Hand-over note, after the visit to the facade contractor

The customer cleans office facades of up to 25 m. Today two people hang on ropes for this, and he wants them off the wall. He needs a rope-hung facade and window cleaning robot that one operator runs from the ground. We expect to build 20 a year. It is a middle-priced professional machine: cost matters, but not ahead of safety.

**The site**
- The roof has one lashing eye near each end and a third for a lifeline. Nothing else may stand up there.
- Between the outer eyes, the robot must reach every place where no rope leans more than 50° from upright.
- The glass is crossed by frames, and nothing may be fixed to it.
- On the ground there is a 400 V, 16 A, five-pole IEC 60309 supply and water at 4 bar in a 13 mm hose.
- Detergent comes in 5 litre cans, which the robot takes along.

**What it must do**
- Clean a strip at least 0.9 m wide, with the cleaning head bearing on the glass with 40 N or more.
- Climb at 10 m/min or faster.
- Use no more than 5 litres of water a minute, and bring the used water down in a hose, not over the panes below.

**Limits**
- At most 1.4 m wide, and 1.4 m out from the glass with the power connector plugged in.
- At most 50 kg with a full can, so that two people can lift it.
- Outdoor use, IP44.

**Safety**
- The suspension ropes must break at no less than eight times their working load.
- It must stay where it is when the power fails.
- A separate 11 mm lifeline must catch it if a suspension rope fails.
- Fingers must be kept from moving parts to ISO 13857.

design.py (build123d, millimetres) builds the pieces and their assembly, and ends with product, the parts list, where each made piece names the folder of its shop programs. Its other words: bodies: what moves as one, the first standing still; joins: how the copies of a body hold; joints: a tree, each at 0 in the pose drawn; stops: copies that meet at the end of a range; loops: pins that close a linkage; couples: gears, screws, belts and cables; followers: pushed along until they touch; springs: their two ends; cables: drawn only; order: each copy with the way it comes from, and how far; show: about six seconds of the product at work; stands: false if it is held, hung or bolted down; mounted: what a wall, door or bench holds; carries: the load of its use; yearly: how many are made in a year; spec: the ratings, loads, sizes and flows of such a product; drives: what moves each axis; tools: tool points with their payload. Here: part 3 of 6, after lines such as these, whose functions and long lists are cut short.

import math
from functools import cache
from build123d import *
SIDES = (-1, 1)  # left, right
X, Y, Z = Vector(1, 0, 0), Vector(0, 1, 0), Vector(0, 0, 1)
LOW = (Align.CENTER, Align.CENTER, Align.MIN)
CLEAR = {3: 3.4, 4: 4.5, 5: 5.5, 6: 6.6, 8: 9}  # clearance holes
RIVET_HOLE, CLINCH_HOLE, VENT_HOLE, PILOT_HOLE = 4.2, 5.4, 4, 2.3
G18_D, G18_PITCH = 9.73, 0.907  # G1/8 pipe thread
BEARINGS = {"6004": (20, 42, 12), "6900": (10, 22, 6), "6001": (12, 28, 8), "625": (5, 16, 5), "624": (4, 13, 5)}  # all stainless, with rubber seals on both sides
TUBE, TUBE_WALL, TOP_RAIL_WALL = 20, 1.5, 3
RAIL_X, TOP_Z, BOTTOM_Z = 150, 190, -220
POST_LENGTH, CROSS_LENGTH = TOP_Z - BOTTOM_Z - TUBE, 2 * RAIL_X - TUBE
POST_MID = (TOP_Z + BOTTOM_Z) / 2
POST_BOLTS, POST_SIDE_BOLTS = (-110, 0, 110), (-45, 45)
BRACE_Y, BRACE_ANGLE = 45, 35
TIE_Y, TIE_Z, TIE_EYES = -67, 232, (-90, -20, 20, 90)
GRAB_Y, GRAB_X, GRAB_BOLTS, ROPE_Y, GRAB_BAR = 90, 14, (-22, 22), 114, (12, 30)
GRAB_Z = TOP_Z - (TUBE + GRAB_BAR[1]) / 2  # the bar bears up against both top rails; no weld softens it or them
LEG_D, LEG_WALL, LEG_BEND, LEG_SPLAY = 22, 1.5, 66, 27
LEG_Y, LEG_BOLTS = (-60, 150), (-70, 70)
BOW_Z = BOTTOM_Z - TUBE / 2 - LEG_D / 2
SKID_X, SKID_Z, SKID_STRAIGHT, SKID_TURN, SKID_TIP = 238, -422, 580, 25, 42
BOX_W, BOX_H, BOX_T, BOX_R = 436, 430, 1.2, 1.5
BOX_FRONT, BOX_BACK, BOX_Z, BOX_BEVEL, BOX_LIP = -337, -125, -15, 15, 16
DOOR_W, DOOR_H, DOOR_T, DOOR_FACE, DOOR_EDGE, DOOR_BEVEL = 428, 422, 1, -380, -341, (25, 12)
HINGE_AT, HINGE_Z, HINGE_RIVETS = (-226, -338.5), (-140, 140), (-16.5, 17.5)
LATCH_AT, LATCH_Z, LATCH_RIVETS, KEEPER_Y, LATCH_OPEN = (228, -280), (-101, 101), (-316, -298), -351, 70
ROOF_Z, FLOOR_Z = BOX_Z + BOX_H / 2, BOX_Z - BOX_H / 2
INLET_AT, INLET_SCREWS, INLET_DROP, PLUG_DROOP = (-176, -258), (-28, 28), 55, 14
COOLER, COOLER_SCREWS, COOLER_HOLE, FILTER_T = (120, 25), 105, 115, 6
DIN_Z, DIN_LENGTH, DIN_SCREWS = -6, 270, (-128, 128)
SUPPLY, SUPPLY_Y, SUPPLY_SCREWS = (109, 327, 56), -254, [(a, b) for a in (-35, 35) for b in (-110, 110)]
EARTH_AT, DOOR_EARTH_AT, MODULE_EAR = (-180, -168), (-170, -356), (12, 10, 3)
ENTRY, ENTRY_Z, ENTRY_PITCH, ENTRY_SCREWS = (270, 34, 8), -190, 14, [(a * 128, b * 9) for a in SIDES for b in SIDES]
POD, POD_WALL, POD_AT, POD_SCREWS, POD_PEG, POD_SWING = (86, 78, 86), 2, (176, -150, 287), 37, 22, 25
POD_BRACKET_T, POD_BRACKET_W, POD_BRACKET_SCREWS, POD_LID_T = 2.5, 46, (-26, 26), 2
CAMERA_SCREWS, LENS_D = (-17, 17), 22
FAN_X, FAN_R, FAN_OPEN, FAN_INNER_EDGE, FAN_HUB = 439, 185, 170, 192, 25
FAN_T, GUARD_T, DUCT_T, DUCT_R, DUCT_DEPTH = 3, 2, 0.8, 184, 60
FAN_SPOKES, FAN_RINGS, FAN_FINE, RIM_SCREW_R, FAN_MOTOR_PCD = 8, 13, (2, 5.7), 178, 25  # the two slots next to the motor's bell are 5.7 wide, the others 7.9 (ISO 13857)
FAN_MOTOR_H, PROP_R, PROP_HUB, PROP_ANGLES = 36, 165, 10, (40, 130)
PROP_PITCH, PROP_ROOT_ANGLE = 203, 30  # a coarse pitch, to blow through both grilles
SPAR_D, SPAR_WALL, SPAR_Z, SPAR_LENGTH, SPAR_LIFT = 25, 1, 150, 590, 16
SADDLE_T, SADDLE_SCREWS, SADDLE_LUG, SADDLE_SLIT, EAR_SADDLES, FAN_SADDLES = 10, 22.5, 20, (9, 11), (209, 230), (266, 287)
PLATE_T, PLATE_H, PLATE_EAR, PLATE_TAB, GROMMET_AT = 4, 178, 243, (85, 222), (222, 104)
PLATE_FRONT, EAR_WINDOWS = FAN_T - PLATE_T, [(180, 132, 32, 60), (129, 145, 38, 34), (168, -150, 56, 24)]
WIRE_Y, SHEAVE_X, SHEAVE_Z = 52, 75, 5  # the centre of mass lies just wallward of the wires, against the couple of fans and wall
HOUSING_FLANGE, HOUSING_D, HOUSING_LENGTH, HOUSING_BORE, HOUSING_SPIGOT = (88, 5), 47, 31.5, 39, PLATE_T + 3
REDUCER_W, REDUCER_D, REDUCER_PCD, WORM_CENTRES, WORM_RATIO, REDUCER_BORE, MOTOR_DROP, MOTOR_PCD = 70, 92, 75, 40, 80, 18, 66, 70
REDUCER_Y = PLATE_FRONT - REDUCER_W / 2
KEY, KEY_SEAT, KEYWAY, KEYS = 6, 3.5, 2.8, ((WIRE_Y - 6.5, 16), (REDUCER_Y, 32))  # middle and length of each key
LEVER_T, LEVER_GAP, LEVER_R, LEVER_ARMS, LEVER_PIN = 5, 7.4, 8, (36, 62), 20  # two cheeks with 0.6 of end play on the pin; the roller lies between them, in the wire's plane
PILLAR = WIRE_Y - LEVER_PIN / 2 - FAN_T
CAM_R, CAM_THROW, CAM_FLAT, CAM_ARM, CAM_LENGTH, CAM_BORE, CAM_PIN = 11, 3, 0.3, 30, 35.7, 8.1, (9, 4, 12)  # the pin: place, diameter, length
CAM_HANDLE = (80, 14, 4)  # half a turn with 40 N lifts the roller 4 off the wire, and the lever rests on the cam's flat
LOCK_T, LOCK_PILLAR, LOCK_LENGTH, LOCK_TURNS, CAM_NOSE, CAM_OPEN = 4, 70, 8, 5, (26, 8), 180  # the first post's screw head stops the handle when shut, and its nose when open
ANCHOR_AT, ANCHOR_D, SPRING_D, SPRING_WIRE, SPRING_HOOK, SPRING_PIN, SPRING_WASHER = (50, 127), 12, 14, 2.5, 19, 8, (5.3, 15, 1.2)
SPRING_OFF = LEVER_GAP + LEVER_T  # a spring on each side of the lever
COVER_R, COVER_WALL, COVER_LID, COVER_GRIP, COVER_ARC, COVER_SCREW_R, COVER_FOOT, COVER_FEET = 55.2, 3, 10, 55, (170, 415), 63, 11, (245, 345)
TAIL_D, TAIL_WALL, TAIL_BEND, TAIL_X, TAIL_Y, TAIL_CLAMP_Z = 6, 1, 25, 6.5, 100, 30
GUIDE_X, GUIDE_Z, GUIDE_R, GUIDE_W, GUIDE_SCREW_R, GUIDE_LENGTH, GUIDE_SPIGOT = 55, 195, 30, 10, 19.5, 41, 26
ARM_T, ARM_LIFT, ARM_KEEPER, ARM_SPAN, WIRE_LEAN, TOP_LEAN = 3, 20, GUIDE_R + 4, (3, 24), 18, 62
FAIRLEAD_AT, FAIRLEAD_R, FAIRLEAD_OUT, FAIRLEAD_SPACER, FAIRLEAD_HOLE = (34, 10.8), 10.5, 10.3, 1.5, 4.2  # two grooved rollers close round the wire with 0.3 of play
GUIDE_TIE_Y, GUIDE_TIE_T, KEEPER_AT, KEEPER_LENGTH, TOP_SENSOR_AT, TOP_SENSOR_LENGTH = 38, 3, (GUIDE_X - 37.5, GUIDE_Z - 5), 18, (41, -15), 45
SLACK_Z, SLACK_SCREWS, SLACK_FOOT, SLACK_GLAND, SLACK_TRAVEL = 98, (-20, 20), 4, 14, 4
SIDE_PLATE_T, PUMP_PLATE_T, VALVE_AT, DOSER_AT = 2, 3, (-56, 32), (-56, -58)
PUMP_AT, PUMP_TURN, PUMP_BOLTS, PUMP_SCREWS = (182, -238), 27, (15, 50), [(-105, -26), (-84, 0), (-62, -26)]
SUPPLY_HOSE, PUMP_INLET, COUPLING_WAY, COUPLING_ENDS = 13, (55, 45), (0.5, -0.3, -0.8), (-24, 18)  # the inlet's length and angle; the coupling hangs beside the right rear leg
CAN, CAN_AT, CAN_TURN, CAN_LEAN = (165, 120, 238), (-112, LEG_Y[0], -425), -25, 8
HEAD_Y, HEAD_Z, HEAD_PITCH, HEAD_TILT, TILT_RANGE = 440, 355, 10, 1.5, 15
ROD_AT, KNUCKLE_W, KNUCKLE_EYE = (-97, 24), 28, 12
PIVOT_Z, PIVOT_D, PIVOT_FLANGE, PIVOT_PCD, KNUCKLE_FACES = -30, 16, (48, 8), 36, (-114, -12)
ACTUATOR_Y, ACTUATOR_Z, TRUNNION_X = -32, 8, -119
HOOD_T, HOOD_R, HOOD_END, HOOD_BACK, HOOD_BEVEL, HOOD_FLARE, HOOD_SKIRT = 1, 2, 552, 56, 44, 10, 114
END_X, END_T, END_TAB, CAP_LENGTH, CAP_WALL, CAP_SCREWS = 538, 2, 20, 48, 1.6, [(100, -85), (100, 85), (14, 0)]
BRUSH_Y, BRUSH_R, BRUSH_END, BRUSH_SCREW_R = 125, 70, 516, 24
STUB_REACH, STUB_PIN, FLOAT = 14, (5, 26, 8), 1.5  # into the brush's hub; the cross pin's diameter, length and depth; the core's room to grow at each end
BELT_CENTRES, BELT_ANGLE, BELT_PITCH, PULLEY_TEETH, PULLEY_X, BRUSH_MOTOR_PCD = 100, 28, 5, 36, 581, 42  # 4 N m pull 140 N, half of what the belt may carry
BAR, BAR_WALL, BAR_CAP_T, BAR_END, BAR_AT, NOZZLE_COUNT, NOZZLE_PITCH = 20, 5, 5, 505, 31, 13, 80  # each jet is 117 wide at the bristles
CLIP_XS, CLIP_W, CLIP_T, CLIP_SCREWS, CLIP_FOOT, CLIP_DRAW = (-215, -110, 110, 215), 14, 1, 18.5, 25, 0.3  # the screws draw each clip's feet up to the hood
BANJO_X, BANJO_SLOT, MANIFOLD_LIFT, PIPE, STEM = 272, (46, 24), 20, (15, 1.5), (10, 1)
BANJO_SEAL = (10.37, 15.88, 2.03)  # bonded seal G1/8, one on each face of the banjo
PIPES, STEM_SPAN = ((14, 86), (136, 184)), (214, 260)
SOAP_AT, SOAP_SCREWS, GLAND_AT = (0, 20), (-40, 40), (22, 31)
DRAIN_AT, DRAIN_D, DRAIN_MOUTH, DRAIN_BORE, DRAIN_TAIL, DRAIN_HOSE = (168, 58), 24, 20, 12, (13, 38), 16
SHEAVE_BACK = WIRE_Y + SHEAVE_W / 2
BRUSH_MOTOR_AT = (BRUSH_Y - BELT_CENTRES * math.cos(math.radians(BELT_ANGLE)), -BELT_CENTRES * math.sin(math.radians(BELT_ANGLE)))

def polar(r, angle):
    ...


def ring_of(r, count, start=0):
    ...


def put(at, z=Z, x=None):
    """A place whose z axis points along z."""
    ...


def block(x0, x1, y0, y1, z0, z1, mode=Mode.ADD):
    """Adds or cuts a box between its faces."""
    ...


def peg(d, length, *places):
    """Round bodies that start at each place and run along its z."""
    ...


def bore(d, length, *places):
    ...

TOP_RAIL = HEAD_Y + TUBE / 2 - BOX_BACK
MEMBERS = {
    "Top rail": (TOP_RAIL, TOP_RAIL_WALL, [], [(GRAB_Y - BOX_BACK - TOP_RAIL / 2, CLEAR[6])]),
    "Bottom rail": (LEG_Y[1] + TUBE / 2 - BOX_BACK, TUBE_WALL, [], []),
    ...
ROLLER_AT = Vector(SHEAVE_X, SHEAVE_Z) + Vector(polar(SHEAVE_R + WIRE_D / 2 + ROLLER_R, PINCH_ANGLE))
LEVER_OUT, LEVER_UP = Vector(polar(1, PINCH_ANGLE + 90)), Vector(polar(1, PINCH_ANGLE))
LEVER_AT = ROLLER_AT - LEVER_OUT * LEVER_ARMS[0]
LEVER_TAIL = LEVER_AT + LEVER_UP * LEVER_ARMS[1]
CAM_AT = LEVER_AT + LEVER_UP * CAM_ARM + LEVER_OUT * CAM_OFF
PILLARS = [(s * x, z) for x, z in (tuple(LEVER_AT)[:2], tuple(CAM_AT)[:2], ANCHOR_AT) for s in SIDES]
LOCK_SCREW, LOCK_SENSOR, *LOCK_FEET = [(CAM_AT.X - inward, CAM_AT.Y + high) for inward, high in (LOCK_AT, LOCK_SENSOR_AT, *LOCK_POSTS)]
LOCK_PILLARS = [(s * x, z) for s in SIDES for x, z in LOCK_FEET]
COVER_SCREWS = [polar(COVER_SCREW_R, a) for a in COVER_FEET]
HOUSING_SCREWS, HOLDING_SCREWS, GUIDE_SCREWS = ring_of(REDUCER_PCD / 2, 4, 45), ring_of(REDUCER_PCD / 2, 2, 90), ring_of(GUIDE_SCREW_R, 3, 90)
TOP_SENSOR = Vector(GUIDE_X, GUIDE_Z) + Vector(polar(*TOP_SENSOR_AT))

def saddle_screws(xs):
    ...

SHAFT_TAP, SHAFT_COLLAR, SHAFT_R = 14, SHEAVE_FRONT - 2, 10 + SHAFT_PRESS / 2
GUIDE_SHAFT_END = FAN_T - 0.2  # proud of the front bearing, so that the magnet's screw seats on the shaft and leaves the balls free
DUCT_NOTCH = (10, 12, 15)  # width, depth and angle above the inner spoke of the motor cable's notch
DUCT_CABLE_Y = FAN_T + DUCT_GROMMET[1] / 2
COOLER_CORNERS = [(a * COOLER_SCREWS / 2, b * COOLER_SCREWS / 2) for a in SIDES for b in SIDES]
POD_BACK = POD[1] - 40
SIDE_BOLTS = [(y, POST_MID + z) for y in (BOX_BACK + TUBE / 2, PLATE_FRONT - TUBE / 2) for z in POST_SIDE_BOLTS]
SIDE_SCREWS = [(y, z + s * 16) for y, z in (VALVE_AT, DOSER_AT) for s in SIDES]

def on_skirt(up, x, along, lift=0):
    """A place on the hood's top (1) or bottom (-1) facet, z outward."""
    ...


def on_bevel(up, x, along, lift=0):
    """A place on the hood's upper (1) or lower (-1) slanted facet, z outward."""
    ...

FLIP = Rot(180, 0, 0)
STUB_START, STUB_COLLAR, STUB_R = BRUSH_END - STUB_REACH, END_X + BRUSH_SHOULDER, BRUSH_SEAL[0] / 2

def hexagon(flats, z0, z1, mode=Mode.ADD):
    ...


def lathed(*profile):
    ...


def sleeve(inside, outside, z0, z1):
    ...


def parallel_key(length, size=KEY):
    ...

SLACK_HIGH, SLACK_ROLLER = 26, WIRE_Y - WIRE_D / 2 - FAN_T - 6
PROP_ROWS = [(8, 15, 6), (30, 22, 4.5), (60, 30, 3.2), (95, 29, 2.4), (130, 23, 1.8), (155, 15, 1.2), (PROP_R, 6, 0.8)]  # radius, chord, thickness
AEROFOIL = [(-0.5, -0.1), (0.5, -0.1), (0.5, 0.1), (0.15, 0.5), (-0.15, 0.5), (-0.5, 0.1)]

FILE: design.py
def propeller(hand):
    """Right-handed (1) or left-handed (-1): turned that way about z, it pulls toward +z."""
    with BuildPart() as blade:
        for r, chord, thick in PROP_ROWS:
            angle = min(PROP_ROOT_ANGLE, math.degrees(math.atan(PROP_PITCH / (math.tau * r))))
            with BuildSketch(Plane.YZ.offset(r)), Locations(Pos(0, PROP_HUB / 2) * Rot(0, 0, hand * angle)):
                Polygon(*[(a * chord, b * thick) for a, b in AEROFOIL], align=None)
        loft()
    with BuildPart() as prop:
        Cylinder(13, PROP_HUB, align=LOW)
        add([blade.part, blade.part.rotate(Axis.Z, 180)])
        bore(6, PROP_HUB, Location())
    return prop.part


ACTUATOR_REACH = -TRUNNION_X
ACTUATOR_STROKE = 25
ACTUATOR_BEAD = [(0, -145), (22, -145), (22, -141), (20, -141), (20, -137)]  # the motor can is rolled on here


def actuator_case():
    with BuildPart() as case:  # along z from its trunnions, which lie along y
        add(lathed(*ACTUATOR_BEAD, (24, -137), (24, 7), (19, 7), (19, 55), (16, 58), (8.1, 58), (8.1, 50), (12.1, 50), (12.1, 50 - ACTUATOR_STROKE - 8), (0, 50 - ACTUATOR_STROKE - 8)))
    return case.part


def actuator_collar():
    with BuildPart() as collar:
        add(peg(53, 14, put((0, 0, -7))) + peg(13, 57.6, put((0, -28.8, 0), Y)) + peg(8, 65.7, put((0, -34, 0), Y)))
        bore(48, 14, put((0, 0, -7)))
    return collar.part


def actuator_motor_cap():
    return lathed((0, -181), (23, -181), (25, -179), (25, -137), *ACTUATOR_BEAD[::-1])


def actuator_rod():
    piston = 50 - ACTUATOR_STROKE / 2 - 8
    with BuildPart() as rod:
        add(lathed((0, piston), (12, piston), (12, piston + 8), (8, piston + 8), (8, ACTUATOR_REACH - 22), (5.5, ACTUATOR_REACH - 19), (5.5, ACTUATOR_REACH), (0, ACTUATOR_REACH)))
        add(peg(18, 12, put((0, -6, ACTUATOR_REACH), Y)))
        bore(8.1, 12, put((0, -6, ACTUATOR_REACH), Y))
    return rod.part


PULLEY_KEY, PULLEY_KEY_AT, PULLEY_KEYWAY = (25, 4), (3.5, 14), 7.8  # DIN 6885: length and size; its seat from the axis, its middle from the shaft's end


def key_seat(end):
    return put((PULLEY_KEY_AT[0], 0, end - PULLEY_KEY_AT[1]), X, Z)


def brush_roller():
    length, (pin, across, deep) = (2 * BRUSH_END + 4) / 8, STUB_PIN
    with BuildSketch() as tufts:
        with PolarLocations(0, 14):
            Polygon((22, -2), (BRUSH_R - 0.6, -9), (BRUSH_R - 0.6, 9), (22, 2), align=None)
        Circle(25)
    with BuildPart() as brush:
        Cylinder(24, 2 * BRUSH_END)
        for k in range(8):  # staggered rows of tufts
            extrude(Pos(0, 0, k * length - BRUSH_END) * Rot(0, 0, k * 180 / 14) * tufts.face(), length - 4, dir=Z)
        for s in SIDES:  # a socket in each hub, slotted for the stub's pin
            bore(2 * STUB_R + 0.06, STUB_REACH + FLOAT, put((0, 0, s * BRUSH_END), -Z * s))
            block(-pin / 2 - 0.03, pin / 2 + 0.03, -across / 2 - 1, across / 2 + 1, s * BRUSH_END, s * (BRUSH_END - deep - pin), Mode.SUBTRACT)
    return brush.part


def brush_motor_case():
    with BuildPart() as case:
        add(lathed((0, -140), (23, -140), (25, -138), (25, -52), (26, -52), (26, 0), (13, 0), (13, 2), (6.1, 2), (6.1, -14), (9.1, -14), (9.1, -22.2), (0, -22.2)))
        bore(5, 10, *[put((*p, 0), -Z) for p in ring_of(BRUSH_MOTOR_PCD / 2, 4, BELT_ANGLE + 45)])
    return case.part


def brush_motor_shaft():
    end, key = PULLEY_X - END_X + END_T, parallel_key(*PULLEY_KEY)
    with BuildPart() as shaft:
        add(lathed((0, -22.1), (9, -22.1), (9, -14.1), (6, -14.1), (6, end - 0.5), (5.5, end), (0, end)))
        add(key.moved(key_seat(end)), mode=Mode.SUBTRACT)
    return shaft.part


PULLEY_R, PULLEY_HUB, PULLEY_FACE, PULLEY_RIM, BELT_W = PULLEY_TEETH * BELT_PITCH / (2 * math.pi), 7, 17, 1.5, 15
BELT_LAND, BELT_BACK = 0.57, 1.17  # HTD 5M, from the pitch line


def timing_pulley():
    with BuildPart() as pulley:  # hub on z = 0
        with BuildSketch(Plane.XY.offset(PULLEY_HUB + PULLEY_RIM)):
            Circle(PULLEY_R - BELT_LAND)
            with PolarLocations(PULLEY_R - BELT_LAND, PULLEY_TEETH):
                SlotOverall(4.4, 3.2, mode=Mode.SUBTRACT)
        extrude(amount=PULLEY_FACE)
        add(peg(28, PULLEY_HUB, Location()) + peg(61, PULLEY_RIM, put((0, 0, PULLEY_HUB)), put((0, 0, PULLEY_HUB + PULLEY_RIM + PULLEY_FACE))))
        bore(12.02, 30, Location())
        block(0, PULLEY_KEYWAY, -PULLEY_KEY[1] / 2, PULLEY_KEY[1] / 2, 0, 30, Mode.SUBTRACT)
        bore(4, 15, put((0, 0, PULLEY_HUB / 2), X))
    return pulley.part


def timing_belt():
    with BuildPart() as belt:  # round the origin and x = BELT_CENTRES
        with BuildSketch():
            SlotCenterPoint((BELT_CENTRES / 2, 0), (0, 0), 2 * (PULLEY_R + BELT_BACK))
            SlotCenterPoint((BELT_CENTRES / 2, 0), (0, 0), 2 * (PULLEY_R - BELT_LAND), mode=Mode.SUBTRACT)
            with Locations(*[(k * BELT_PITCH, s * (PULLEY_R - BELT_LAND - 0.4)) for k in range(3, BELT_CENTRES // BELT_PITCH - 2) for s in SIDES]):
                Circle(1.45)
        extrude(amount=BELT_W / 2, both=True)
    return belt.part


def set_screw():
    with BuildPart() as part:
        add(peg(4, 6, put((0, 0, -6))))
        hexagon(2, -2, 0, Mode.SUBTRACT)
    return part.part


def manifold_tee():
    with BuildPart() as tee:  # along z, branch toward +x
        half = [(14, 30), (16, 26), (16, 14), (14, 12)]
        add(lathed((0, -30), *[(r, -z) for r, z in half], *half[::-1], (0, 30)))
        add(lathed((0, 0), (12, 0), (12, 18), (14, 20), (14, 32), (0, 32)).moved(put((0, 0, 0), X)))
        bore(PIPE[0], 30, *[put((0, 0, s * PIPES[0][0]), Z * s) for s in SIDES])
        bore(12, 60, put((0, 0, -30)))
        bore(12.2, 32, put((0, 0, 0), X))
    return tee.part


def inline_valve():
    a, b = PIPES[0][1], PIPES[1][0]
    return lathed((PIPE[0] / 2, a - 16), (14, a - 16), (17, a - 13), (17, a + 8), (14.5, a + 10), (14.5, b - 10), (17, b - 8), (17, b + 13), (14, b + 16), (PIPE[0] / 2, b + 16), (PIPE[0] / 2, b), (6, b), (6, a), (PIPE[0] / 2, a))


def pipe_adaptor():
    a, b = PIPES[1][1], STEM_SPAN[0]
    return lathed((PIPE[0] / 2, a - 16), (14, a - 16), (17, a - 13), (17, a + 12), (15, a + 14), (15, b + 12), (11, b + 17), (STEM[0] / 2, b + 17), (STEM[0] / 2, b), (4, b), (4, a), (PIPE[0] / 2, a))


def collet():
    return lathed((PIPE[0] / 2, 0), (11, 0), (11, 1), (15, 1), (15, 4.5), (PIPE[0] / 2, 4.5))


BANJO_FOOT, BANJO_H = BANJO_SEAL[2] - HOOD_T, MANIFOLD_LIFT + 10
BANJO_HEAD = BANJO_H + BANJO_SEAL[2]


def banjo_body():
    with BuildPart() as body:  # z is from the hood's outside; its port faces +x
        add(lathed((0, BANJO_FOOT), (9, BANJO_FOOT), (9, 10), (11, 12), (11, BANJO_H - 2), (9, BANJO_H), (0, BANJO_H)))
        add(peg(16, 26, put((0, 0, MANIFOLD_LIFT), X)))
        bore(G18_D + 0.3, BANJO_H, Location())
        bore(14, 9, put((0, 0, MANIFOLD_LIFT - 4.5)))  # gallery round the bolt's cross hole
        bore(STEM[0], 20, put((BANJO_X - STEM_SPAN[1], 0, MANIFOLD_LIFT), X))
        bore(8, 20, put((0, 0, MANIFOLD_LIFT), X))
    return body.part


BANJO_BOLT = BANJO_H + 10


def banjo_bolt():
    with BuildPart() as bolt:
        add(peg(G18_D, BANJO_BOLT, put((0, 0, -BANJO_BOLT))))
        hexagon(17, 0, 3)
        add(lathed((0, 3), (8, 3), (7, 4.5), (4, 5.5), (0, 6)))
        bore(6, BANJO_BOLT - 5, put((0, 0, -BANJO_BOLT)))
        bore(5, 12, put((-6, 0, MANIFOLD_LIFT - BANJO_HEAD), X))
    return bolt.part


def spray_nozzle():
    with BuildPart() as nozzle:
        add(peg(G18_D, 6, put((0, 0, -6))) + peg(9, 12, Location()))
        hexagon(12, 0, 6)
        bore(5, 14, put((0, 0, -6)))
        bore(1.2, 12, Location())
        block(-5, 5, -0.7, 0.7, 10, 12, Mode.SUBTRACT)
    return nozzle.part


SOAP_BLOCK, SOAP_WAY, INJECTOR_PORT = (96, 16, 18), 13.5, (14, 12)


def push_in_elbow(stud, long, flats, tube, reach, high):
    with BuildPart() as elbow:  # its tube comes from -x
        add(peg(stud, long, put((0, 0, -long))) + peg(tube + 5, high + tube, Location()) + peg(tube + 4, reach, put((0, 0, high), -X)))
        hexagon(flats, 0, 4)
        bore(tube / 2, long + high, put((0, 0, -long)))
        bore(tube + 0.2, reach, put((0, 0, high), -X))
    return elbow.part


def distributor():
    long, wide, high = SOAP_BLOCK
    with BuildPart() as body:  # hangs from z = 0: an inlet on top, an outlet in each end
        block(-long / 2, long / 2, -wide / 2, wide / 2, -high, 0)
        bore(4.2, long, put((-long / 2, 0, -SOAP_WAY), X))
        for d, depth, xs in ((G18_D, 8, [0]), (3, SOAP_WAY, [0]), (4, 10, SOAP_SCREWS)):
            bore(d, depth, *[put((x, 0, 0), -Z) for x in xs])
    return body.part


def drain_fitting():
    r, inside, (thread_end, end) = DRAIN_D / 2, DRAIN_BORE / 2, DRAIN_TAIL  # a funnel; its thin flange is bedded in sealant on the hood's floor, and its nut is outside
    return lathed((inside, thread_end - 2), (DRAIN_MOUTH / 2, -HOOD_T - 1), (r + 2, -HOOD_T - 1), (r + 3, -HOOD_T), (r, -HOOD_T), (r, thread_end), (inside + 1, thread_end), (inside + 1, end), (inside, end))


def hose_clip(d):
    with BuildPart() as clip:  # band, worm housing and the worm's head
        add(sleeve(d, d + 1.4, -4.5, 4.5))
        block(d / 2 + 0.2, d / 2 + 9, -6, 6, -5, 5)
        add(peg(7, 6, put((d / 2 + 5, 6, 0), Y)))
    return clip.part


def hose_coupling():
    top, tail = COUPLING_ENDS
    with BuildPart() as coupling:  # the pump's hose is pushed into it; the hose from the ground goes onto the tail at +z
        add(lathed((4.5, top), (8, top), (9, top + 1), (9, -8), (SUPPLY_HOSE / 2, -8), (SUPPLY_HOSE / 2, tail), (4.5, tail)))
        hexagon(19, -8, 0)
        bore(9, tail - top, put((0, 0, top)))
        bore(SUPPLY_HOSE + 0.2, 14, put((0, 0, top)))
    return coupling.part


def module(w, h, d, finned=True):
    """A cased electric unit on z = 0, with two mounting ears and a row of terminals in its front."""
    with BuildPart() as case:
        block(-w / 2, w / 2, -h / 2, h / 2, 0, d)
        for x in range(-int(w // 2) + 6, int(w // 2) - 6, 7) if finned else ():
            block(x, x + 3, 18 - h / 2, h / 2, d - 5, d, Mode.SUBTRACT)
        block(4 - w / 2, w / 2 - 4, -h / 2, 12 - h / 2, d - 4, d, Mode.SUBTRACT)
        wide, long, thick = MODULE_EAR
        block(-wide / 2, wide / 2, -h / 2 - long, h / 2 + long, 0, thick)
        bore(CLEAR[4], thick, *[put((0, s * (h + long) / 2, 0)) for s in SIDES])
    return case.part


def power_supply():
    w, h, d = SUPPLY
    with BuildPart() as supply:
        block(-w / 2, w / 2, -h / 2, h / 2, 0, d)
        block(8 - w / 2, w / 2 - 8, -h / 2, 20 - h / 2, d - 14, d, Mode.SUBTRACT)
        bore(36, 3, *[put((s * 24, h / 2, d / 2), -Y) for s in SIDES])
        bore(4, 8, *[put((*p, 0)) for p in SUPPLY_SCREWS])
    return supply.part


DIN_SECTION = [(-17.5, 7.5), (-12.5, 7.5), (-12.5, 1), (12.5, 1), (12.5, 7.5), (17.5, 7.5), (17.5, 6.5), (13.5, 6.5), (13.5, 0), (-13.5, 0), (-13.5, 6.5), (-17.5, 6.5)]


def din_rail():
    with BuildPart() as rail:  # EN 60715, 35 x 7.5
        with BuildSketch(Plane.YZ):
            Polygon(*DIN_SECTION, align=None)
        extrude(amount=DIN_LENGTH / 2, both=True)
        bore(CLEAR[4], 1, *[put((x, 0, 0)) for x in DIN_SCREWS])
    return rail.part


def din_device(w, h, d):
    with BuildPart() as device:
        block(-w / 2, w / 2, -h / 2, h / 2, 4, 0.7 * d)
        block(-w / 2, w / 2, -22.5, 22.5, 0.7 * d, d)
        block(-w / 2, w / 2, -17.5, 17.5, 6.5, 7.5, Mode.SUBTRACT)
        block(-w / 2, w / 2, -16.9, 16.9, 4, 6.5, Mode.SUBTRACT)  # the catches of its foot
    return device.part


# The cables that leave the cabinet, from left to right, and their diameters
ENTRIES = {"left fan": 7, "left camera": 5, "actuator": 5, "left guide": 4, "left hoist": 8, "left feedback": 6, "left switches": 4, "brush": 6.5, "pump": 5, "right camera": 5, "right switches": 4,
           "right feedback": 6, "right hoist": 8, "right guide": 4, "right fan": 7, "valve": 4, "doser": 4}
ENTRY_X = {name: (k - len(ENTRIES) // 2) * ENTRY_PITCH for k, name in enumerate(ENTRIES)}


def entry_plate(s):
    with BuildPart() as plate:  # one half of a split frame, which closes round leads that have their plugs on
        with BuildSketch():
            RectangleRounded(ENTRY[0], ENTRY[1], 6)
        extrude(amount=ENTRY[2])
        for name, d in ENTRIES.items():
            bore(d + 0.4, ENTRY[2], put((ENTRY_X[name], 0, 0)))
        bore(4, ENTRY[2], *[put((*p, 0)) for p in ENTRY_SCREWS])
        split(bisect_by=Plane((0, 0, 0), z_dir=Y * s))
    return plate.part


def cooling_fan():
    with BuildPart() as fan:
        with BuildSketch():
            RectangleRounded(COOLER[0], COOLER[0], 5)
            Circle(COOLER_HOLE / 2, mode=Mode.SUBTRACT)
            Circle(24)
            with PolarLocations(40, 7):
                Rectangle(38, 5, rotation=10)
            with Locations(*COOLER_CORNERS):
                Circle(CLEAR[4] / 2, mode=Mode.SUBTRACT)
        extrude(amount=COOLER[1])
    return fan.part


def antenna():
    return lathed((0, -4), (2.2, -4), (2.2, -11), (6, -11), (6, 0), (24, 0), (24, 8), (20, 14), (0, 15))


def stop_button():
    return lathed((0, -45), (10.5, -45), (10.5, -12), (11, -12), (11, 0), (14.5, 0), (14.5, 8), (9, 8), (9, 14), (20, 14), (20, 20), (14, 25), (0, 26))


def camera():
    with BuildPart() as unit:
        block(-21, 21, -19, 19, -42, 0)
        add(peg(LENS_D, 5, Location()))
        bore(15, 1, put((0, 0, 4)))
        bore(3, 7, *[put((a, 0, 0), -Z) for a in CAMERA_SCREWS])
    return unit.part


def air_filter():
    with BuildPart() as grille:  # hangs from z = 0; the mat behind its bars isn't drawn
        with BuildSketch():
            RectangleRounded(COOLER[0] + 4, COOLER[0] + 4, 6)
            Circle(COOLER_HOLE / 2, mode=Mode.SUBTRACT)
            with GridLocations(1, 7, 1, 15):
                Rectangle(COOLER[0], 1.5)
            Rectangle(3, COOLER[0])
            with Locations(*COOLER_CORNERS):
                Circle(CLEAR[4] / 2, mode=Mode.SUBTRACT)
        extrude(amount=-FILTER_T)
    return grille.part


def hinge_leaf(s):
    """The cabinet's leaf (1) or the door's (-1), about the pin; their faces meet at 180 degrees."""
    thick = -HINGE_AT[0] - (BOX_W if s > 0 else DOOR_W) / 2
    own, other = ([(-25, -10.1), (10.1, 25)], [(-10, 10)])[::s]
    with BuildPart() as leaf:
        block(0, thick, s * 5.4, s * 26, -25, 25)
        for z0, z1 in own:
            add(peg(10, z1 - z0, put((0, 0, z0))))
            block(0, 5, 0, s * 6, z0, z1)
        if s > 0:
            add(peg(5, 50, put((0, 0, -25))))
        else:
            bore(5.1, 50, put((0, 0, -25)))
        for z in (-15, 15):
            bore(RIVET_HOLE, thick, put((0, HINGE_RIVETS[s > 0], z), X))
            bore(9, thick - 3, put((0, HINGE_RIVETS[s > 0], z), X))
    return leaf.part


LATCH_WALL = BOX_W / 2 - LATCH_AT[0]
LATCH_HOOK = KEEPER_Y - 7 - LATCH_AT[1]
LATCH_TAIL = (polar(8, LATCH_OPEN)[0] - LATCH_WALL) / math.sin(math.radians(LATCH_OPEN))


def latch_base():
    with BuildPart() as base:  # about the lever's pin
        block(LATCH_WALL, LATCH_WALL + 3, -46, 0, -13.9, 13.9)
        block(LATCH_WALL, 7, -46, -42, -13.9, 13.9)
        block(LATCH_WALL, 0, -4, 2, -13.9, 13.9)
        add(peg(9, 27.8, put((0, 0, -13.9))) + peg(4, 35, put((0, 0, -17.5))))
        bore(RIVET_HOLE, 3, *[put((LATCH_WALL, y - LATCH_AT[1], 0), X) for y in LATCH_RIVETS])
    return base.part

def latch_lever():
    with BuildPart() as lever:
        with BuildSketch():
            Polygon((-6, LATCH_HOOK - 4), (7, LATCH_HOOK - 4), (10, LATCH_HOOK + 2), (10, LATCH_TAIL), (8, LATCH_TAIL), (-5, 4), (-6, 0), align=None)
        extrude(amount=17.5, both=True)
        block(-7, 7, LATCH_HOOK, LATCH_TAIL, -14, 14, Mode.SUBTRACT)
        with BuildSketch():  # the ramp that draws the door in
            Polygon((-13, LATCH_HOOK - 4), (-6, LATCH_HOOK - 4), (-6, LATCH_HOOK), (-13, LATCH_HOOK - 3), align=None)
        extrude(amount=14, both=True)
        bore(4.1, 35, put((0, 0, -17.5)))
    return lever.part


def latch_keeper():
    high = LATCH_AT[0] - DOOR_W / 2
    with BuildPart() as keeper:
        block(0, high, -7, 7, -13, 13)
        chamfer(keeper.edges().filter_by(Axis.Z).group_by(Axis.X)[-1], 1.5)
        bore(RIVET_HOLE, high, *[put((0, 0, s * 6.5), X) for s in SIDES])
        bore(9, high, *[put((3, 0, s * 6.5), X) for s in SIDES])
    return keeper.part


PLUG_PLACE = put((0, -42, -INLET_DROP), (0, *polar(-1, PLUG_DROOP)), X)


def power_inlet():
    with BuildPart() as inlet:  # IEC 60309, 16 A, five poles; hangs from z = 0
        with BuildSketch(Plane.XZ):
            with Locations((0, -INLET_DROP)):
                Circle(41)
                Rectangle(82, INLET_DROP, align=(Align.CENTER, Align.MIN))
        extrude(amount=54, both=True)
        block(-42, 42, 42, 60, -100, 0, Mode.SUBTRACT)
        split(bisect_by=Plane(PLUG_PLACE), keep=Keep.BOTTOM)
        add(peg(56, 36, PLUG_PLACE))
        bore(49, 36, PLUG_PLACE)
        add(peg(5, 34, *[PLUG_PLACE * Pos(*p, -1) for p in ring_of(13, 5, 90)]))
        bore(4, 10, *[put((a, b, 0), -Z) for a in INLET_SCREWS for b in INLET_SCREWS])
        add(peg(23, 8, put((20, 0, 0))))  # the collar that leads the wires through the floor
        bore(16, 38, put((20, 0, 8), -Z))
    return inlet.part


def connector_body():
    return lathed((28, 6), (36, 6), (38, 9), (38, 46), (34, 52), (31, 54), (31, 80), (28, 84), (27, 104), (23.5, 120), (0, 120), (0, 36), (28, 36))


def connector_collar():
    with BuildPart() as collar:
        add(lathed((0, 120), (24, 120), (25, 123), (25, 140), (22, 145), (0, 145)))
        bore(5, 30, *[put((*p, 118)) for p in ring_of(26, 10)])
    return collar.part


def connector_gland():
    with BuildPart() as gland:
        add(lathed((0, 145), (18, 145), (18, 162), (12, 174), (6, 176), (6, 165), (0, 165)))
        bore(5, 20, *[put((*p, 144)) for p in ring_of(19, 8)])
    return gland.part


def connector_lid():
    with BuildPart() as lid:  # sprung open against the inlet; its foot is the hinge on the body
        add(lathed((0, 0), (40, 0), (40, 9), (37, 9), (37, 3), (0, 3)).moved(put((59, 0, 6), -X)))
        block(37.99, 57, -8, 8, 30, 44)
    return lid.part


PUMP_HEAD_SCREWS = [(y, 32 + z) for y, z in ring_of(21, 4, 45)]


def water_pump_motor():
    with BuildPart() as motor:  # along x to the head at the origin; its foot stands on z = 0
        add(peg(54, 96, put((-126, 0, 32), X)) + peg(30, 10, put((-30, 0, 32), X)))
        block(-112, -55, -33, 33, 0, 8)
        bore(4, 8, *[put((*p, 0)) for p in PUMP_SCREWS])
        bore(4, 12, *[put((-30, *p), -X) for p in PUMP_HEAD_SCREWS])
    return motor.part


def water_pump_head():
    with BuildPart() as head:  # with its outlet and inlet ports
        with BuildSketch(Plane.YZ.offset(-30)), Locations((0, 34)):
            RectangleRounded(62, 62, 10)
        extrude(amount=56)
        chamfer(head.edges().group_by(Axis.X)[-1], 4)
        ports = (43, put((-8, 0, 34), -Y)), (PUMP_INLET[0], put((-8, 0, 34), polar(1, PUMP_INLET[1])))  # outlet, inlet
        for long, port in ports:
            add(peg(16, long, port))
        for long, port in ports:
            bore(9, long, port)
        bore(30, 10, put((-30, 0, 32), X))
        for d, depth in ((CLEAR[4], 56), (8, 5)):
            bore(d, depth, *[put((26, *p), -X) for p in PUMP_HEAD_SCREWS])
    return head.part


def valve_body():
    with BuildPart() as body:  # stands on z = 0; water runs along y
        block(-14, 14, -22, 22, 0, 30)
        add(peg(18, 70, put((0, -35, 18), Y)))
        bore(9, 70, put((0, -35, 18), Y))
        bore(4, 8, *[put((0, s * 16, 0)) for s in SIDES])
    return body.part


def valve_coil():
    with BuildPart() as coil:
        with BuildSketch(Plane.XY.offset(30)):
            RectangleRounded(36, 40, 6)
        extrude(amount=44)
        block(-14, 14, 20, 44, 42, 70)
    return coil.part


def dosing_pump():
    with BuildPart() as pump:  # both ports point to -y
        block(-18, 18, -22, 22, 0, 8)
        add(peg(32, 44, Location()))
        add(lathed((0, 44), (25, 44), (25, 64), (21, 68), (0, 68)))
        add(peg(8, 24, *[put((s * 12, -12, 54), -Y) for s in SIDES]))
        bore(4, 8, *[put((0, s * 16, 0)) for s in SIDES])
    return pump.part


def rope_grab():
    reach = ROPE_Y - GRAB_Y - GRAB_BAR[0] / 2
    with BuildPart() as grab:  # bolts on z = 0; the rope runs along y
        with BuildSketch():
            RectangleRounded(62, 24, 5)
            RectangleRounded(28, 100, 8)
        extrude(amount=reach + 12)
        bore(11.6, 100, put((0, -50, reach), Y))
        bore(8, 20, *[put((x, 0, 0)) for x in GRAB_BOLTS])
    return grab.part


CAN_SHOULDER, CAN_FILL, HANDLE_D, CORD_D = -42, 95, 20, 5
CAN_NECK = (56, 0)


def can_room(inset, top):
    with BuildPart() as room:
        with BuildSketch(Plane.XY.offset(CAN_SHOULDER - CAN[2] + inset)):
            RectangleRounded(CAN[0] - 2 * inset, CAN[1] - 2 * inset, 30 - inset)
        extrude(amount=CAN[2] - 2 * inset)
        fillet(room.edges().group_by(Axis.Z)[0] + room.edges().group_by(Axis.Z)[-1], 20 - inset)
        split(bisect_by=Plane.XY.offset(top), keep=Keep.BOTTOM)
    return room.part


def detergent_can():
    with BuildPart() as can:  # about a point on its handle
        add(can_room(0, 0))
        with BuildLine(Plane.XZ) as path:
            FilletPolyline((-62, CAN_SHOULDER - 12), (-56, 0), (12, 0), (24, CAN_SHOULDER - 6), radius=16)
        with BuildSketch(Plane(path.wire() @ 0, z_dir=path.wire() % 0)):
            Circle(HANDLE_D / 2)
        sweep(path=path.wire())
        add(peg(40, 34, put((*CAN_NECK, CAN_SHOULDER - 12))))
        add(can_room(1.2, 0), mode=Mode.SUBTRACT)
        bore(36, 40, put((*CAN_NECK, CAN_SHOULDER - 14)))
    return can.part


def detergent():
    with BuildPart() as liquid:
        add(can_room(1.25, CAN_SHOULDER - CAN[2] + CAN_FILL))
        bore(7, CAN[2] - 18, put((*CAN_NECK, CAN_SHOULDER), -Z))  # the suction tube stands in it
    return liquid.part


def can_cap():
    return lathed((20, -16), (22.5, -16), (22.5, 2), (21, 3), (3.2, 3), (3.2, 0), (20, 0))


CORD_R = (16.6, 13.5)


def can_cord():
    (top, low), drop = CORD_R, BOTTOM_Z - CAN_AT[2]
    lean = math.degrees(math.asin((top - low) / drop))
    with BuildPart() as cord:  # a loop round the front cross member and the can's handle
        with BuildLine(Plane.YZ) as path:
            over, under = CenterArc((0, 0), top, -lean, 180 + 2 * lean), CenterArc((0, -drop), low, 180 + lean, 180 - 2 * lean)
            Line(over @ 1, under @ 0)
            Line(under @ 1, over @ 0)
        with BuildSketch(Plane(path.wire() @ 0, z_dir=path.wire() % 0)):
            Circle(CORD_D / 2)
        sweep(path=path.wire())
    return cord.part


# ---------------------------------------------------------------- where every copy stands

def mirrored(s, at):
    return (s * tuple(at)[0], *tuple(at)[1:])


def xz(s, at, y):
    """A point of the hoist plate's layout on side s, at depth y."""
    return (s * tuple(at)[0], y, tuple(at)[1])


def on_back_wall(x, z, lift=0):
    """Inside the cabinet, z toward the door."""
    return put((x, BOX_BACK - BOX_T - lift, z), -Y, X)


def on_wall(s, y, z, lift=0, width=BOX_W):
    """On the cabinet's left or right wall, z outward; heights from its middle."""
    return put((s * (width / 2 + lift), y, BOX_Z + z), X * s, Y * s)


def up(places, dz):
    return [p * Pos(0, 0, dz) for p in places]


def behind(places, grip):
    """The far side of what each screw goes through."""
    return [p * Pos(0, 0, -grip) * FLIP for p in places]


def spread(places, spots, z=0):
    return [p * Pos(*spot, z) for p in places for spot in spots]


KNUCKLE = Pos(0, HEAD_Y, HEAD_Z) * Rot(HEAD_PITCH, 0, 0) * Pos(0, -ROD_AT[0], -ROD_AT[1])
HEAD = KNUCKLE * Pos(0, 0, PIVOT_Z) * Rot(0, -HEAD_TILT, 0) * Pos(0, 0, -PIVOT_Z)
TRUNNION, ROD_EYE = (HEAD * Pos(TRUNNION_X, ACTUATOR_Y, ACTUATOR_Z)).position, (KNUCKLE * Pos(0, ACTUATOR_Y, ACTUATOR_Z)).position
HEAD_AXIS = Plane(KNUCKLE).y_dir
ACTUATOR_AXIS = (ROD_EYE - TRUNNION).normalized()
ACTUATOR = put(TRUNNION, ACTUATOR_AXIS, HEAD_AXIS.cross(ACTUATOR_AXIS))
ACTUATOR_OUT = (ROD_EYE - TRUNNION).length - ACTUATOR_REACH
BRUSH, BRUSH_MOTOR = HEAD * put((0, BRUSH_Y, 0), X, Y), HEAD * put((END_X - END_T, *BRUSH_MOTOR_AT), X, Y)
HEAD_SIDES = [HEAD * Rot(0, 180, 0), HEAD]
MANIFOLD_AT = on_bevel(1, 0, BAR_AT, MANIFOLD_LIFT).position
MANIFOLD = [HEAD * put(MANIFOLD_AT, X * s, (0, -1, -1)) for s in SIDES]
TEE = HEAD * put(MANIFOLD_AT, X, (0, -1, -0.2))
SPRAY_BAR = HEAD * on_bevel(1, 0, BAR_AT, -HOOD_T - BAR / 2)
CLIPS = [HEAD * on_bevel(1, x, BAR_AT, -HOOD_T) for x in CLIP_XS]
BRUSH_SEATS = [p * put((END_X, BRUSH_Y, 0), X, Y) for p in HEAD_SIDES]
PULLEYS = [HEAD * put((PULLEY_X, *at), -X, Y) for at in ((BRUSH_Y, 0), BRUSH_MOTOR_AT)]
BANJOS = [HEAD * on_bevel(1, s * BANJO_X, BAR_AT) * Rot(0, 0, 90 + 90 * s) for s in SIDES]
INJECTORS = [SPRAY_BAR * put((s * BANJO_X, BAR / 2, 0), Y, X * s) for s in SIDES]
DISTRIBUTOR = HEAD * on_skirt(1, *SOAP_AT, -HOOD_T)
SOAP, DRAIN, GLAND = HEAD * on_skirt(1, *SOAP_AT) * Rot(0, 0, 35), HEAD * on_skirt(-1, *DRAIN_AT), HEAD * on_bevel(-1, *GLAND_AT)

HOISTS = [put((s * SHEAVE_X, 0, SHEAVE_Z), Y, X * s) for s in SIDES]
REDUCERS = [put((s * SHEAVE_X, REDUCER_Y, SHEAVE_Z), -Y * s, X * s) for s in SIDES]
MOTORS = [Pos(s * (SHEAVE_X - WORM_CENTRES), REDUCER_Y, SHEAVE_Z - MOTOR_DROP) for s in SIDES]
GUIDES = [put((s * GUIDE_X, 0, GUIDE_Z), Y, X) for s in SIDES]
ARMS = [put((s * GUIDE_X, WIRE_Y, GUIDE_Z), -Y * s, X * s) * Rot(0, 0, -WIRE_LEAN) for s in SIDES]
FAIRLEADS = [p * put((-GUIDE_R, FAIRLEAD_AT[0], e * FAIRLEAD_AT[1]), X) for p in ARMS for e in SIDES]
ROLLERS = [put(xz(s, ROLLER_AT, WIRE_Y), Y) for s in SIDES]
LEVER_TAILS = [put(xz(s, LEVER_TAIL, WIRE_Y), Y) for s in SIDES]
LEVER_HALF, TAIL_HALF = LEVER_GAP / 2 + LEVER_T, SPRING_OFF + LEVER_GAP / 2
LOCK_TOP = FAN_T + LOCK_PILLAR + LOCK_T
CAMS = [put(xz(s, CAM_AT, FAN_T + PILLAR + 0.15), Y, xz(s, LEVER_OUT, 0)) for s in SIDES]
LOCKS = [put(xz(s, LOCK_SCREW, p.position.Y + CAM_LENGTH + CAM_HANDLE[2]), Y) for s, p in zip(SIDES, CAMS)]
COVERS = [put((s * SHEAVE_X, WIRE_Y, SHEAVE_Z), -Y * s, X * s) for s in SIDES]
KEEPERS, TOP_SENSORS, LOCK_SENSORS = ([put(xz(s, at, 0), Y) for s in SIDES] for at in (KEEPER_AT, TOP_SENSOR, LOCK_SENSOR))
SLACKS = [put((s * (GUIDE_X - GUIDE_R), FAN_T, SLACK_Z), Y) for s in SIDES]
SPRING_WAYS = [Vector(xz(s, LEVER_TAIL - Vector(ANCHOR_AT), 0)).normalized() for s in SIDES]
FANS = [Pos(-FAN_X, 0, 0) * Rot(0, 180, 0), Pos(FAN_X, 0, 0)]
FAN_AXES = [put((s * FAN_X, 0, 0), Y, X) for s in SIDES]
DUCT_WAYS = [Vector(xz(-s, polar(1, DUCT_NOTCH[2]), 0)) for s in SIDES]
DUCT_GROMMETS = [put(Vector(s * FAN_X, DUCT_CABLE_Y, 0) + way * (DUCT_R - DUCT_T / 2), way, Y) for s, way in zip(SIDES, DUCT_WAYS)]
PODS = [Pos(*mirrored(s, POD_AT)) for s in SIDES]
POD_FACES = [p * put((0, POD_BACK, 0), Y, X) for p in PODS]
POD_EAR = POD[0] / 2 + POD_BRACKET_T
SKIDS = [put((s * SKID_X, sum(LEG_Y) / 2, SKID_Z), X, Y) for s in SIDES]
SKID_END = Vector(SKID_STRAIGHT / 2, LEG_BEND) + Vector(polar(LEG_BEND, SKID_TURN - 90)) + Vector(polar(SKID_TIP, SKID_TURN))
CABINET = Pos(0, 0, BOX_Z)
HINGES, LATCHES = [Pos(*HINGE_AT, BOX_Z + z) for z in HINGE_Z], [Pos(*LATCH_AT, BOX_Z + z) for z in LATCH_Z]
EARTHS = [on_back_wall(*EARTH_AT), Pos(*DOOR_EARTH_AT, BOX_Z - DOOR_H / 2 + DOOR_T)]
INLET = Pos(*INLET_AT, FLOOR_Z)
PLUG = INLET * PLUG_PLACE
SIDE_X, REAR_Y = RAIL_X + TUBE / 2, LEG_Y[1] + TUBE / 2
VALVE, DOSER = (put((SIDE_X + SIDE_PLATE_T, *at), X, Y) for at in (VALVE_AT, DOSER_AT))
PUMP = put((PUMP_AT[0], REAR_Y + PUMP_PLATE_T, PUMP_AT[1]), Y, xz(1, polar(1, -PUMP_TURN), 0))
PUMP_IN = [(x - 8, y, 34) for x, y in (polar(PUMP_INLET[0] + out, PUMP_INLET[1]) for out in (0, 30))]
COUPLING = put((PUMP * Pos(*PUMP_IN[1])).position, COUPLING_WAY) * Pos(0, 0, 18 - COUPLING_ENDS[0])
CAN_PLACE = Pos(*CAN_AT) * Rot(0, CAN_LEAN, 0) * Rot(0, 0, CAN_TURN) * Pos(6, 0, 0)
CAN_MOUTH = CAN_PLACE * Pos(*CAN_NECK, CAN_SHOULDER + 22)
BRACE_MID = BRACE_Y + POST_LENGTH / 2 * math.tan(math.radians(BRACE_ANGLE))

AT = {
    "Top rail": [put((s * RAIL_X, BOX_BACK + TOP_RAIL / 2, TOP_Z), Z, Y) for s in SIDES],
    "Bottom rail": [put((s * RAIL_X, BOX_BACK + MEMBERS["Bottom rail"][0] / 2, BOTTOM_Z), Z, Y) for s in SIDES],
    "Post": [put((s * RAIL_X, y, POST_MID), -X, Z) for y in (BOX_BACK + TUBE / 2, PLATE_FRONT - TUBE / 2) for s in SIDES],
    "Brace": [put((s * RAIL_X, BRACE_MID, POST_MID), -X, (0, *polar(1, 90 - BRACE_ANGLE))) for s in SIDES],
    "Leg cross": [Pos(0, y, BOTTOM_Z) for y in LEG_Y],
    "Tie cross": [Pos(0, TIE_Y, TOP_Z)],
    "Grab cross": [Pos(0, GRAB_Y, GRAB_Z)],
    "Grab bolt": [Pos(s * RAIL_X, GRAB_Y, TOP_Z + TUBE / 2) for s in SIDES],
    "Head cross": [Pos(0, HEAD_Y, TOP_Z)],
    "Rail plug": [put((s * RAIL_X, HEAD_Y + TUBE / 2, TOP_Z), Y) for s in SIDES],
    "Bottom plug": [put((-RAIL_X, REAR_Y, BOTTOM_Z), Y)],
    "Leg bow": [put((0, y, BOW_Z), Y, X) for y in LEG_Y],
    "Skid": SKIDS,
    "Skid cap": [p * put(mirrored(e, SKID_END), mirrored(e, (*polar(1, SKID_TURN), 0)), Z) for p in SKIDS for e in SIDES],
    "Leg bolt": [Pos(x, y, BOTTOM_Z + TUBE / 2) for y in LEG_Y for x in LEG_BOLTS],
    "Eye bolt": [Pos(x, TIE_Y, TOP_Z + TUBE / 2) for x in TIE_EYES],
    "Tie bar": [put((TIE_EYES[0] - 3.5, TIE_Y, TIE_Z), -X)],
    "Rope grab": [put((GRAB_X, GRAB_Y + GRAB_BAR[0] / 2, GRAB_Z), Y, X)],
    "Grab screw": [put((GRAB_X + x, GRAB_Y - GRAB_BAR[0] / 2, GRAB_Z), -Y) for x in GRAB_BOLTS],

    "Hoist plate": [Location()],
    "Plate bolt": [put((s * RAIL_X, FAN_T, POST_MID + z), Y) for s in SIDES for z in POST_BOLTS],
    "Grommet": [put(xz(s, at, PLATE_FRONT), Y) for at in (GROMMET_AT, LOCK_SENSOR) for s in SIDES],
    "Reducer case": REDUCERS, "Reducer wheel": REDUCERS, "Reducer worm": MOTORS,
    "Hoist stator": MOTORS, "Hoist rotor": MOTORS, "Hoist brake": MOTORS, "Hoist encoder": MOTORS,
    "Hoist motor screw": behind(spread(MOTORS, ring_of(MOTOR_PCD / 2, 4, 45)), 8),
    "Sheave shaft": HOISTS,
    "Sheave housing": up(HOISTS, FAN_T),
    "Sheave bearing outer": up(HOISTS, SHAFT_COLLAR - BEARINGS["6004"][2]),
    "Housing screw": spread(HOISTS, HOUSING_SCREWS, FAN_T + HOUSING_FLANGE[1]),
    "Holding screw": spread(HOISTS, HOLDING_SCREWS, FAN_T + HOUSING_FLANGE[1]),
    "Sheave key": [p * put((10 - KEY_SEAT, 0, KEYS[0][0]), X, Z) for p in HOISTS],
    "Reducer key": [p * put((REDUCER_BORE / 2 - KEY_SEAT, 0, KEYS[1][0]), X, Z) for p in HOISTS],
    "Sheave": behind(HOISTS, -SHEAVE_BACK),
    "Shaft washer": up(HOISTS, SHEAVE_BACK) + behind(HOISTS, REDUCER_W - PLATE_FRONT),
    "Pillar": [put((x, FAN_T, z), Y) for x, z in PILLARS[:-2]], "Spring anchor": [put((x, FAN_T, z), Y) for x, z in PILLARS[-2:]],
    "Pinch lever": [put(xz(s, LEVER_AT, WIRE_Y + e * (LEVER_GAP + LEVER_T) / 2), Y * s, xz(s, LEVER_OUT, 0)) for s in SIDES for e in SIDES],
    "Lever bush": [put(xz(s, LEVER_AT, WIRE_Y + e * LEVER_HALF), Y * e) for s in SIDES for e in SIDES],
    **{name: [put(xz(s, at, FAN_T + PILLAR), Y) for s in SIDES] for name, at in (("Lever pin", LEVER_AT), ("Cam axle", CAM_AT))},
    "Lever screw": behind(ROLLERS, LEVER_HALF), "Lever nut": up(ROLLERS, LEVER_HALF),
    "Spring post": [p * Pos(0, 0, e * SPRING_OFF - LEVER_GAP / 2) for p in LEVER_TAILS for e in (-1, 0, 1)],
    "Spring washer": [p * Pos(0, 0, z) for p in LEVER_TAILS for z in (-TAIL_HALF - SPRING_WASHER[2], TAIL_HALF)],
    "Spring screw": up(LEVER_TAILS, TAIL_HALF + SPRING_WASHER[2]), "Spring nut": behind(LEVER_TAILS, TAIL_HALF + SPRING_WASHER[2]),
    "Pinch spring": [put(Vector(xz(s, ANCHOR_AT, WIRE_Y + e * SPRING_OFF)) - way * (SPRING_PIN / 2 + SPRING_WIRE), way, Y * s) for s, way in zip(SIDES, SPRING_WAYS) for e in SIDES],
    "Pinch roller": ROLLERS,
    "Roller bearing outer": up(ROLLERS, -2.5),
    "Roller spacer": [p * Pos(0, 0, z) for p in ROLLERS for z in (-LEVER_GAP / 2, 2.5)],
    "Release cam": spread(CAMS, [(CAM_THROW, 0)]),
    "Cam pin": spread(CAMS, [(CAM_PIN[0], 0)], CAM_LENGTH + CAM_HANDLE[2] - CAM_PIN[2]),
    "Cam handle": [p * Pos(0, 0, CAM_LENGTH + CAM_HANDLE[2] / 2) * Rot(90 + 90 * s, 0, 0) for s, p in zip(SIDES, CAMS)],
    "Lock screw": LOCKS, "Lock pillar": [put((x, FAN_T, z), Y) for x, z in LOCK_PILLARS],
    "Lock plate": [put(xz(s, CAM_AT, LOCK_TOP - LOCK_T / 2), Y * s, -X * s) for s in SIDES],
    "Lock sensor": up(LOCK_SENSORS, LOCK_TOP - TOP_SENSOR_LENGTH), "Lock sensor nut": behind(LOCK_SENSORS, LOCK_T - LOCK_TOP),
    "Left sheave cover": COVERS[:1], "Right sheave cover": COVERS[1:], "Left tail guide": COVERS[:1], "Right tail guide": COVERS[1:],
    "Cover screw": [put((s * (SHEAVE_X + x), FAN_T + COVER_GRIP, SHEAVE_Z + z), Y) for s in SIDES for x, z in COVER_SCREWS],
    "Tail pillar": [put((0, FAN_T, TAIL_CLAMP_Z), Y)],
    "Tail washer": [put((0, TAIL_Y + TAIL_D / 2, TAIL_CLAMP_Z), Y)],
    "Slack switch": SLACKS, "Slack plunger": SLACKS, "Slack roller": [p * put((0, 0, SLACK_ROLLER), X) for p in SLACKS],
    "Switch screw": spread(SLACKS, [(0, y) for y in SLACK_SCREWS], SLACK_FOOT),
    "Guide housing": up(GUIDES, FAN_T),
    "Guide shaft": GUIDES,
    "Guide bearing outer": [p * Pos(0, 0, y) for p in GUIDES for y in (FAN_T, FAN_T + GUIDE_LENGTH - 6, WIRE_Y - 3)],
    "Guide pulley": up(GUIDES, WIRE_Y),
    "Arm spacer": up(GUIDES, WIRE_Y + 3),
    "Left guide arm": ARMS[:1], "Right guide arm": ARMS[1:],
    "Arm screw": up(GUIDES, WIRE_Y + ARM_LIFT + ARM_T),
    "Fairlead roller": FAIRLEADS, "Fairlead bearing outer": up(FAIRLEADS, -2.5), "Fairlead spacer": up(FAIRLEADS, -2.5 - FAIRLEAD_SPACER),
    "Fairlead screw": up(FAIRLEADS, 2.5), "Fairlead nut": behind(FAIRLEADS, ARM_KEEPER + ARM_T - GUIDE_R),
    "Guide tie": [Pos(0, GUIDE_TIE_Y, 0)],
    "Tie spacer": up(KEEPERS, FAN_T), "Wire keeper": up(KEEPERS, GUIDE_TIE_Y + GUIDE_TIE_T), "Keeper screw": up(KEEPERS, GUIDE_TIE_Y + GUIDE_TIE_T + KEEPER_LENGTH),
    "Top sensor": up(TOP_SENSORS, WIRE_Y + ARM_LIFT - 1 - TOP_SENSOR_LENGTH),
    "Top sensor nut": up(TOP_SENSORS, GUIDE_TIE_Y + GUIDE_TIE_T) + behind(TOP_SENSORS, -GUIDE_TIE_Y),
    "Angle magnet": behind(GUIDES, -GUIDE_SHAFT_END),
    "Angle sensor": behind(GUIDES, -PLATE_FRONT),

    "Spar": [Pos(0, FAN_T + SPAR_LIFT, s * SPAR_Z) for s in SIDES],
    "Saddle": [put((s * x, FAN_T, v * SPAR_Z), -X, Z) for xs in (EAR_SADDLES, FAN_SADDLES) for s in SIDES for x in xs for v in SIDES],
    "Saddle screw": [put((x, y, z), -Y) for xs, y in ((EAR_SADDLES, PLATE_FRONT), (FAN_SADDLES, 0)) for x, z in saddle_screws(xs)],
    "Fan plate": FANS,
    "Fan duct": [put((s * FAN_X, FAN_T, 0), Y, -way) for s, way in zip(SIDES, DUCT_WAYS)],
    "Duct grommet": DUCT_GROMMETS,
    "Fan guard": [p * Pos(0, FAN_T + DUCT_DEPTH, 0) for p in FANS],
    "Fan pillar": [p * Pos(*polar(RIM_SCREW_R, a), FAN_T) * Rot(0, 0, a) for p in FAN_AXES for a in range(0, 360, 360 // FAN_SPOKES)],
    "Rim screw": behind(spread(FAN_AXES, ring_of(RIM_SCREW_R, FAN_SPOKES)), 0),
    "Guard screw": spread(FAN_AXES, ring_of(RIM_SCREW_R, FAN_SPOKES), FAN_T + DUCT_DEPTH + GUARD_T),
    "Fan stator": up(FAN_AXES, FAN_T), "Fan bell": up(FAN_AXES, FAN_T),
    "Fan motor screw": behind(spread(FAN_AXES, ring_of(FAN_MOTOR_PCD / 2, 4)), 0),
    "Left propeller": [FAN_AXES[0] * Pos(0, 0, FAN_T + FAN_MOTOR_H) * Rot(0, 0, -PROP_ANGLES[0])],
    "Right propeller": [FAN_AXES[1] * Pos(0, 0, FAN_T + FAN_MOTOR_H) * Rot(0, 0, -PROP_ANGLES[1])],
    "Propeller nut": up(FAN_AXES, FAN_T + FAN_MOTOR_H + PROP_HUB),

    "Side plate": [Pos(SIDE_X, 0, 0)],
    "Side bolt": [put((SIDE_X + SIDE_PLATE_T, y, z), X) for y, z in SIDE_BOLTS],
    "Side screw": [put((SIDE_X, y, z), -X) for y, z in SIDE_SCREWS],
    "Valve body": [VALVE], "Valve coil": [VALVE], "Dosing pump": [DOSER],
    "Pump plate": [Pos(0, REAR_Y, 0)],
    "Pump motor": [PUMP], "Pump head": [PUMP], "Hose coupling": [COUPLING], "Supply clip": up([COUPLING], COUPLING_ENDS[1] / 2),
    "Pump head screw": [PUMP * put((21, *p), X) for p in PUMP_HEAD_SCREWS],
    "Pump screw": behind(spread([PUMP], PUMP_SCREWS), PUMP_PLATE_T),
    "Pump bolt": [put((x, REAR_Y - TUBE, BOTTOM_Z), -Y) for x in PUMP_BOLTS],
    "Can": [CAN_PLACE], "Detergent": [CAN_PLACE], "Can cap": [CAN_MOUTH],
    "Can cord": [Pos(CAN_AT[0], CAN_AT[1], BOTTOM_Z)],

    "Cabinet shell": [CABINET], "Cabinet roof": [Pos(0, 0, ROOF_Z)], "Cabinet floor": [Pos(0, 0, FLOOR_Z)], "Door": [CABINET],
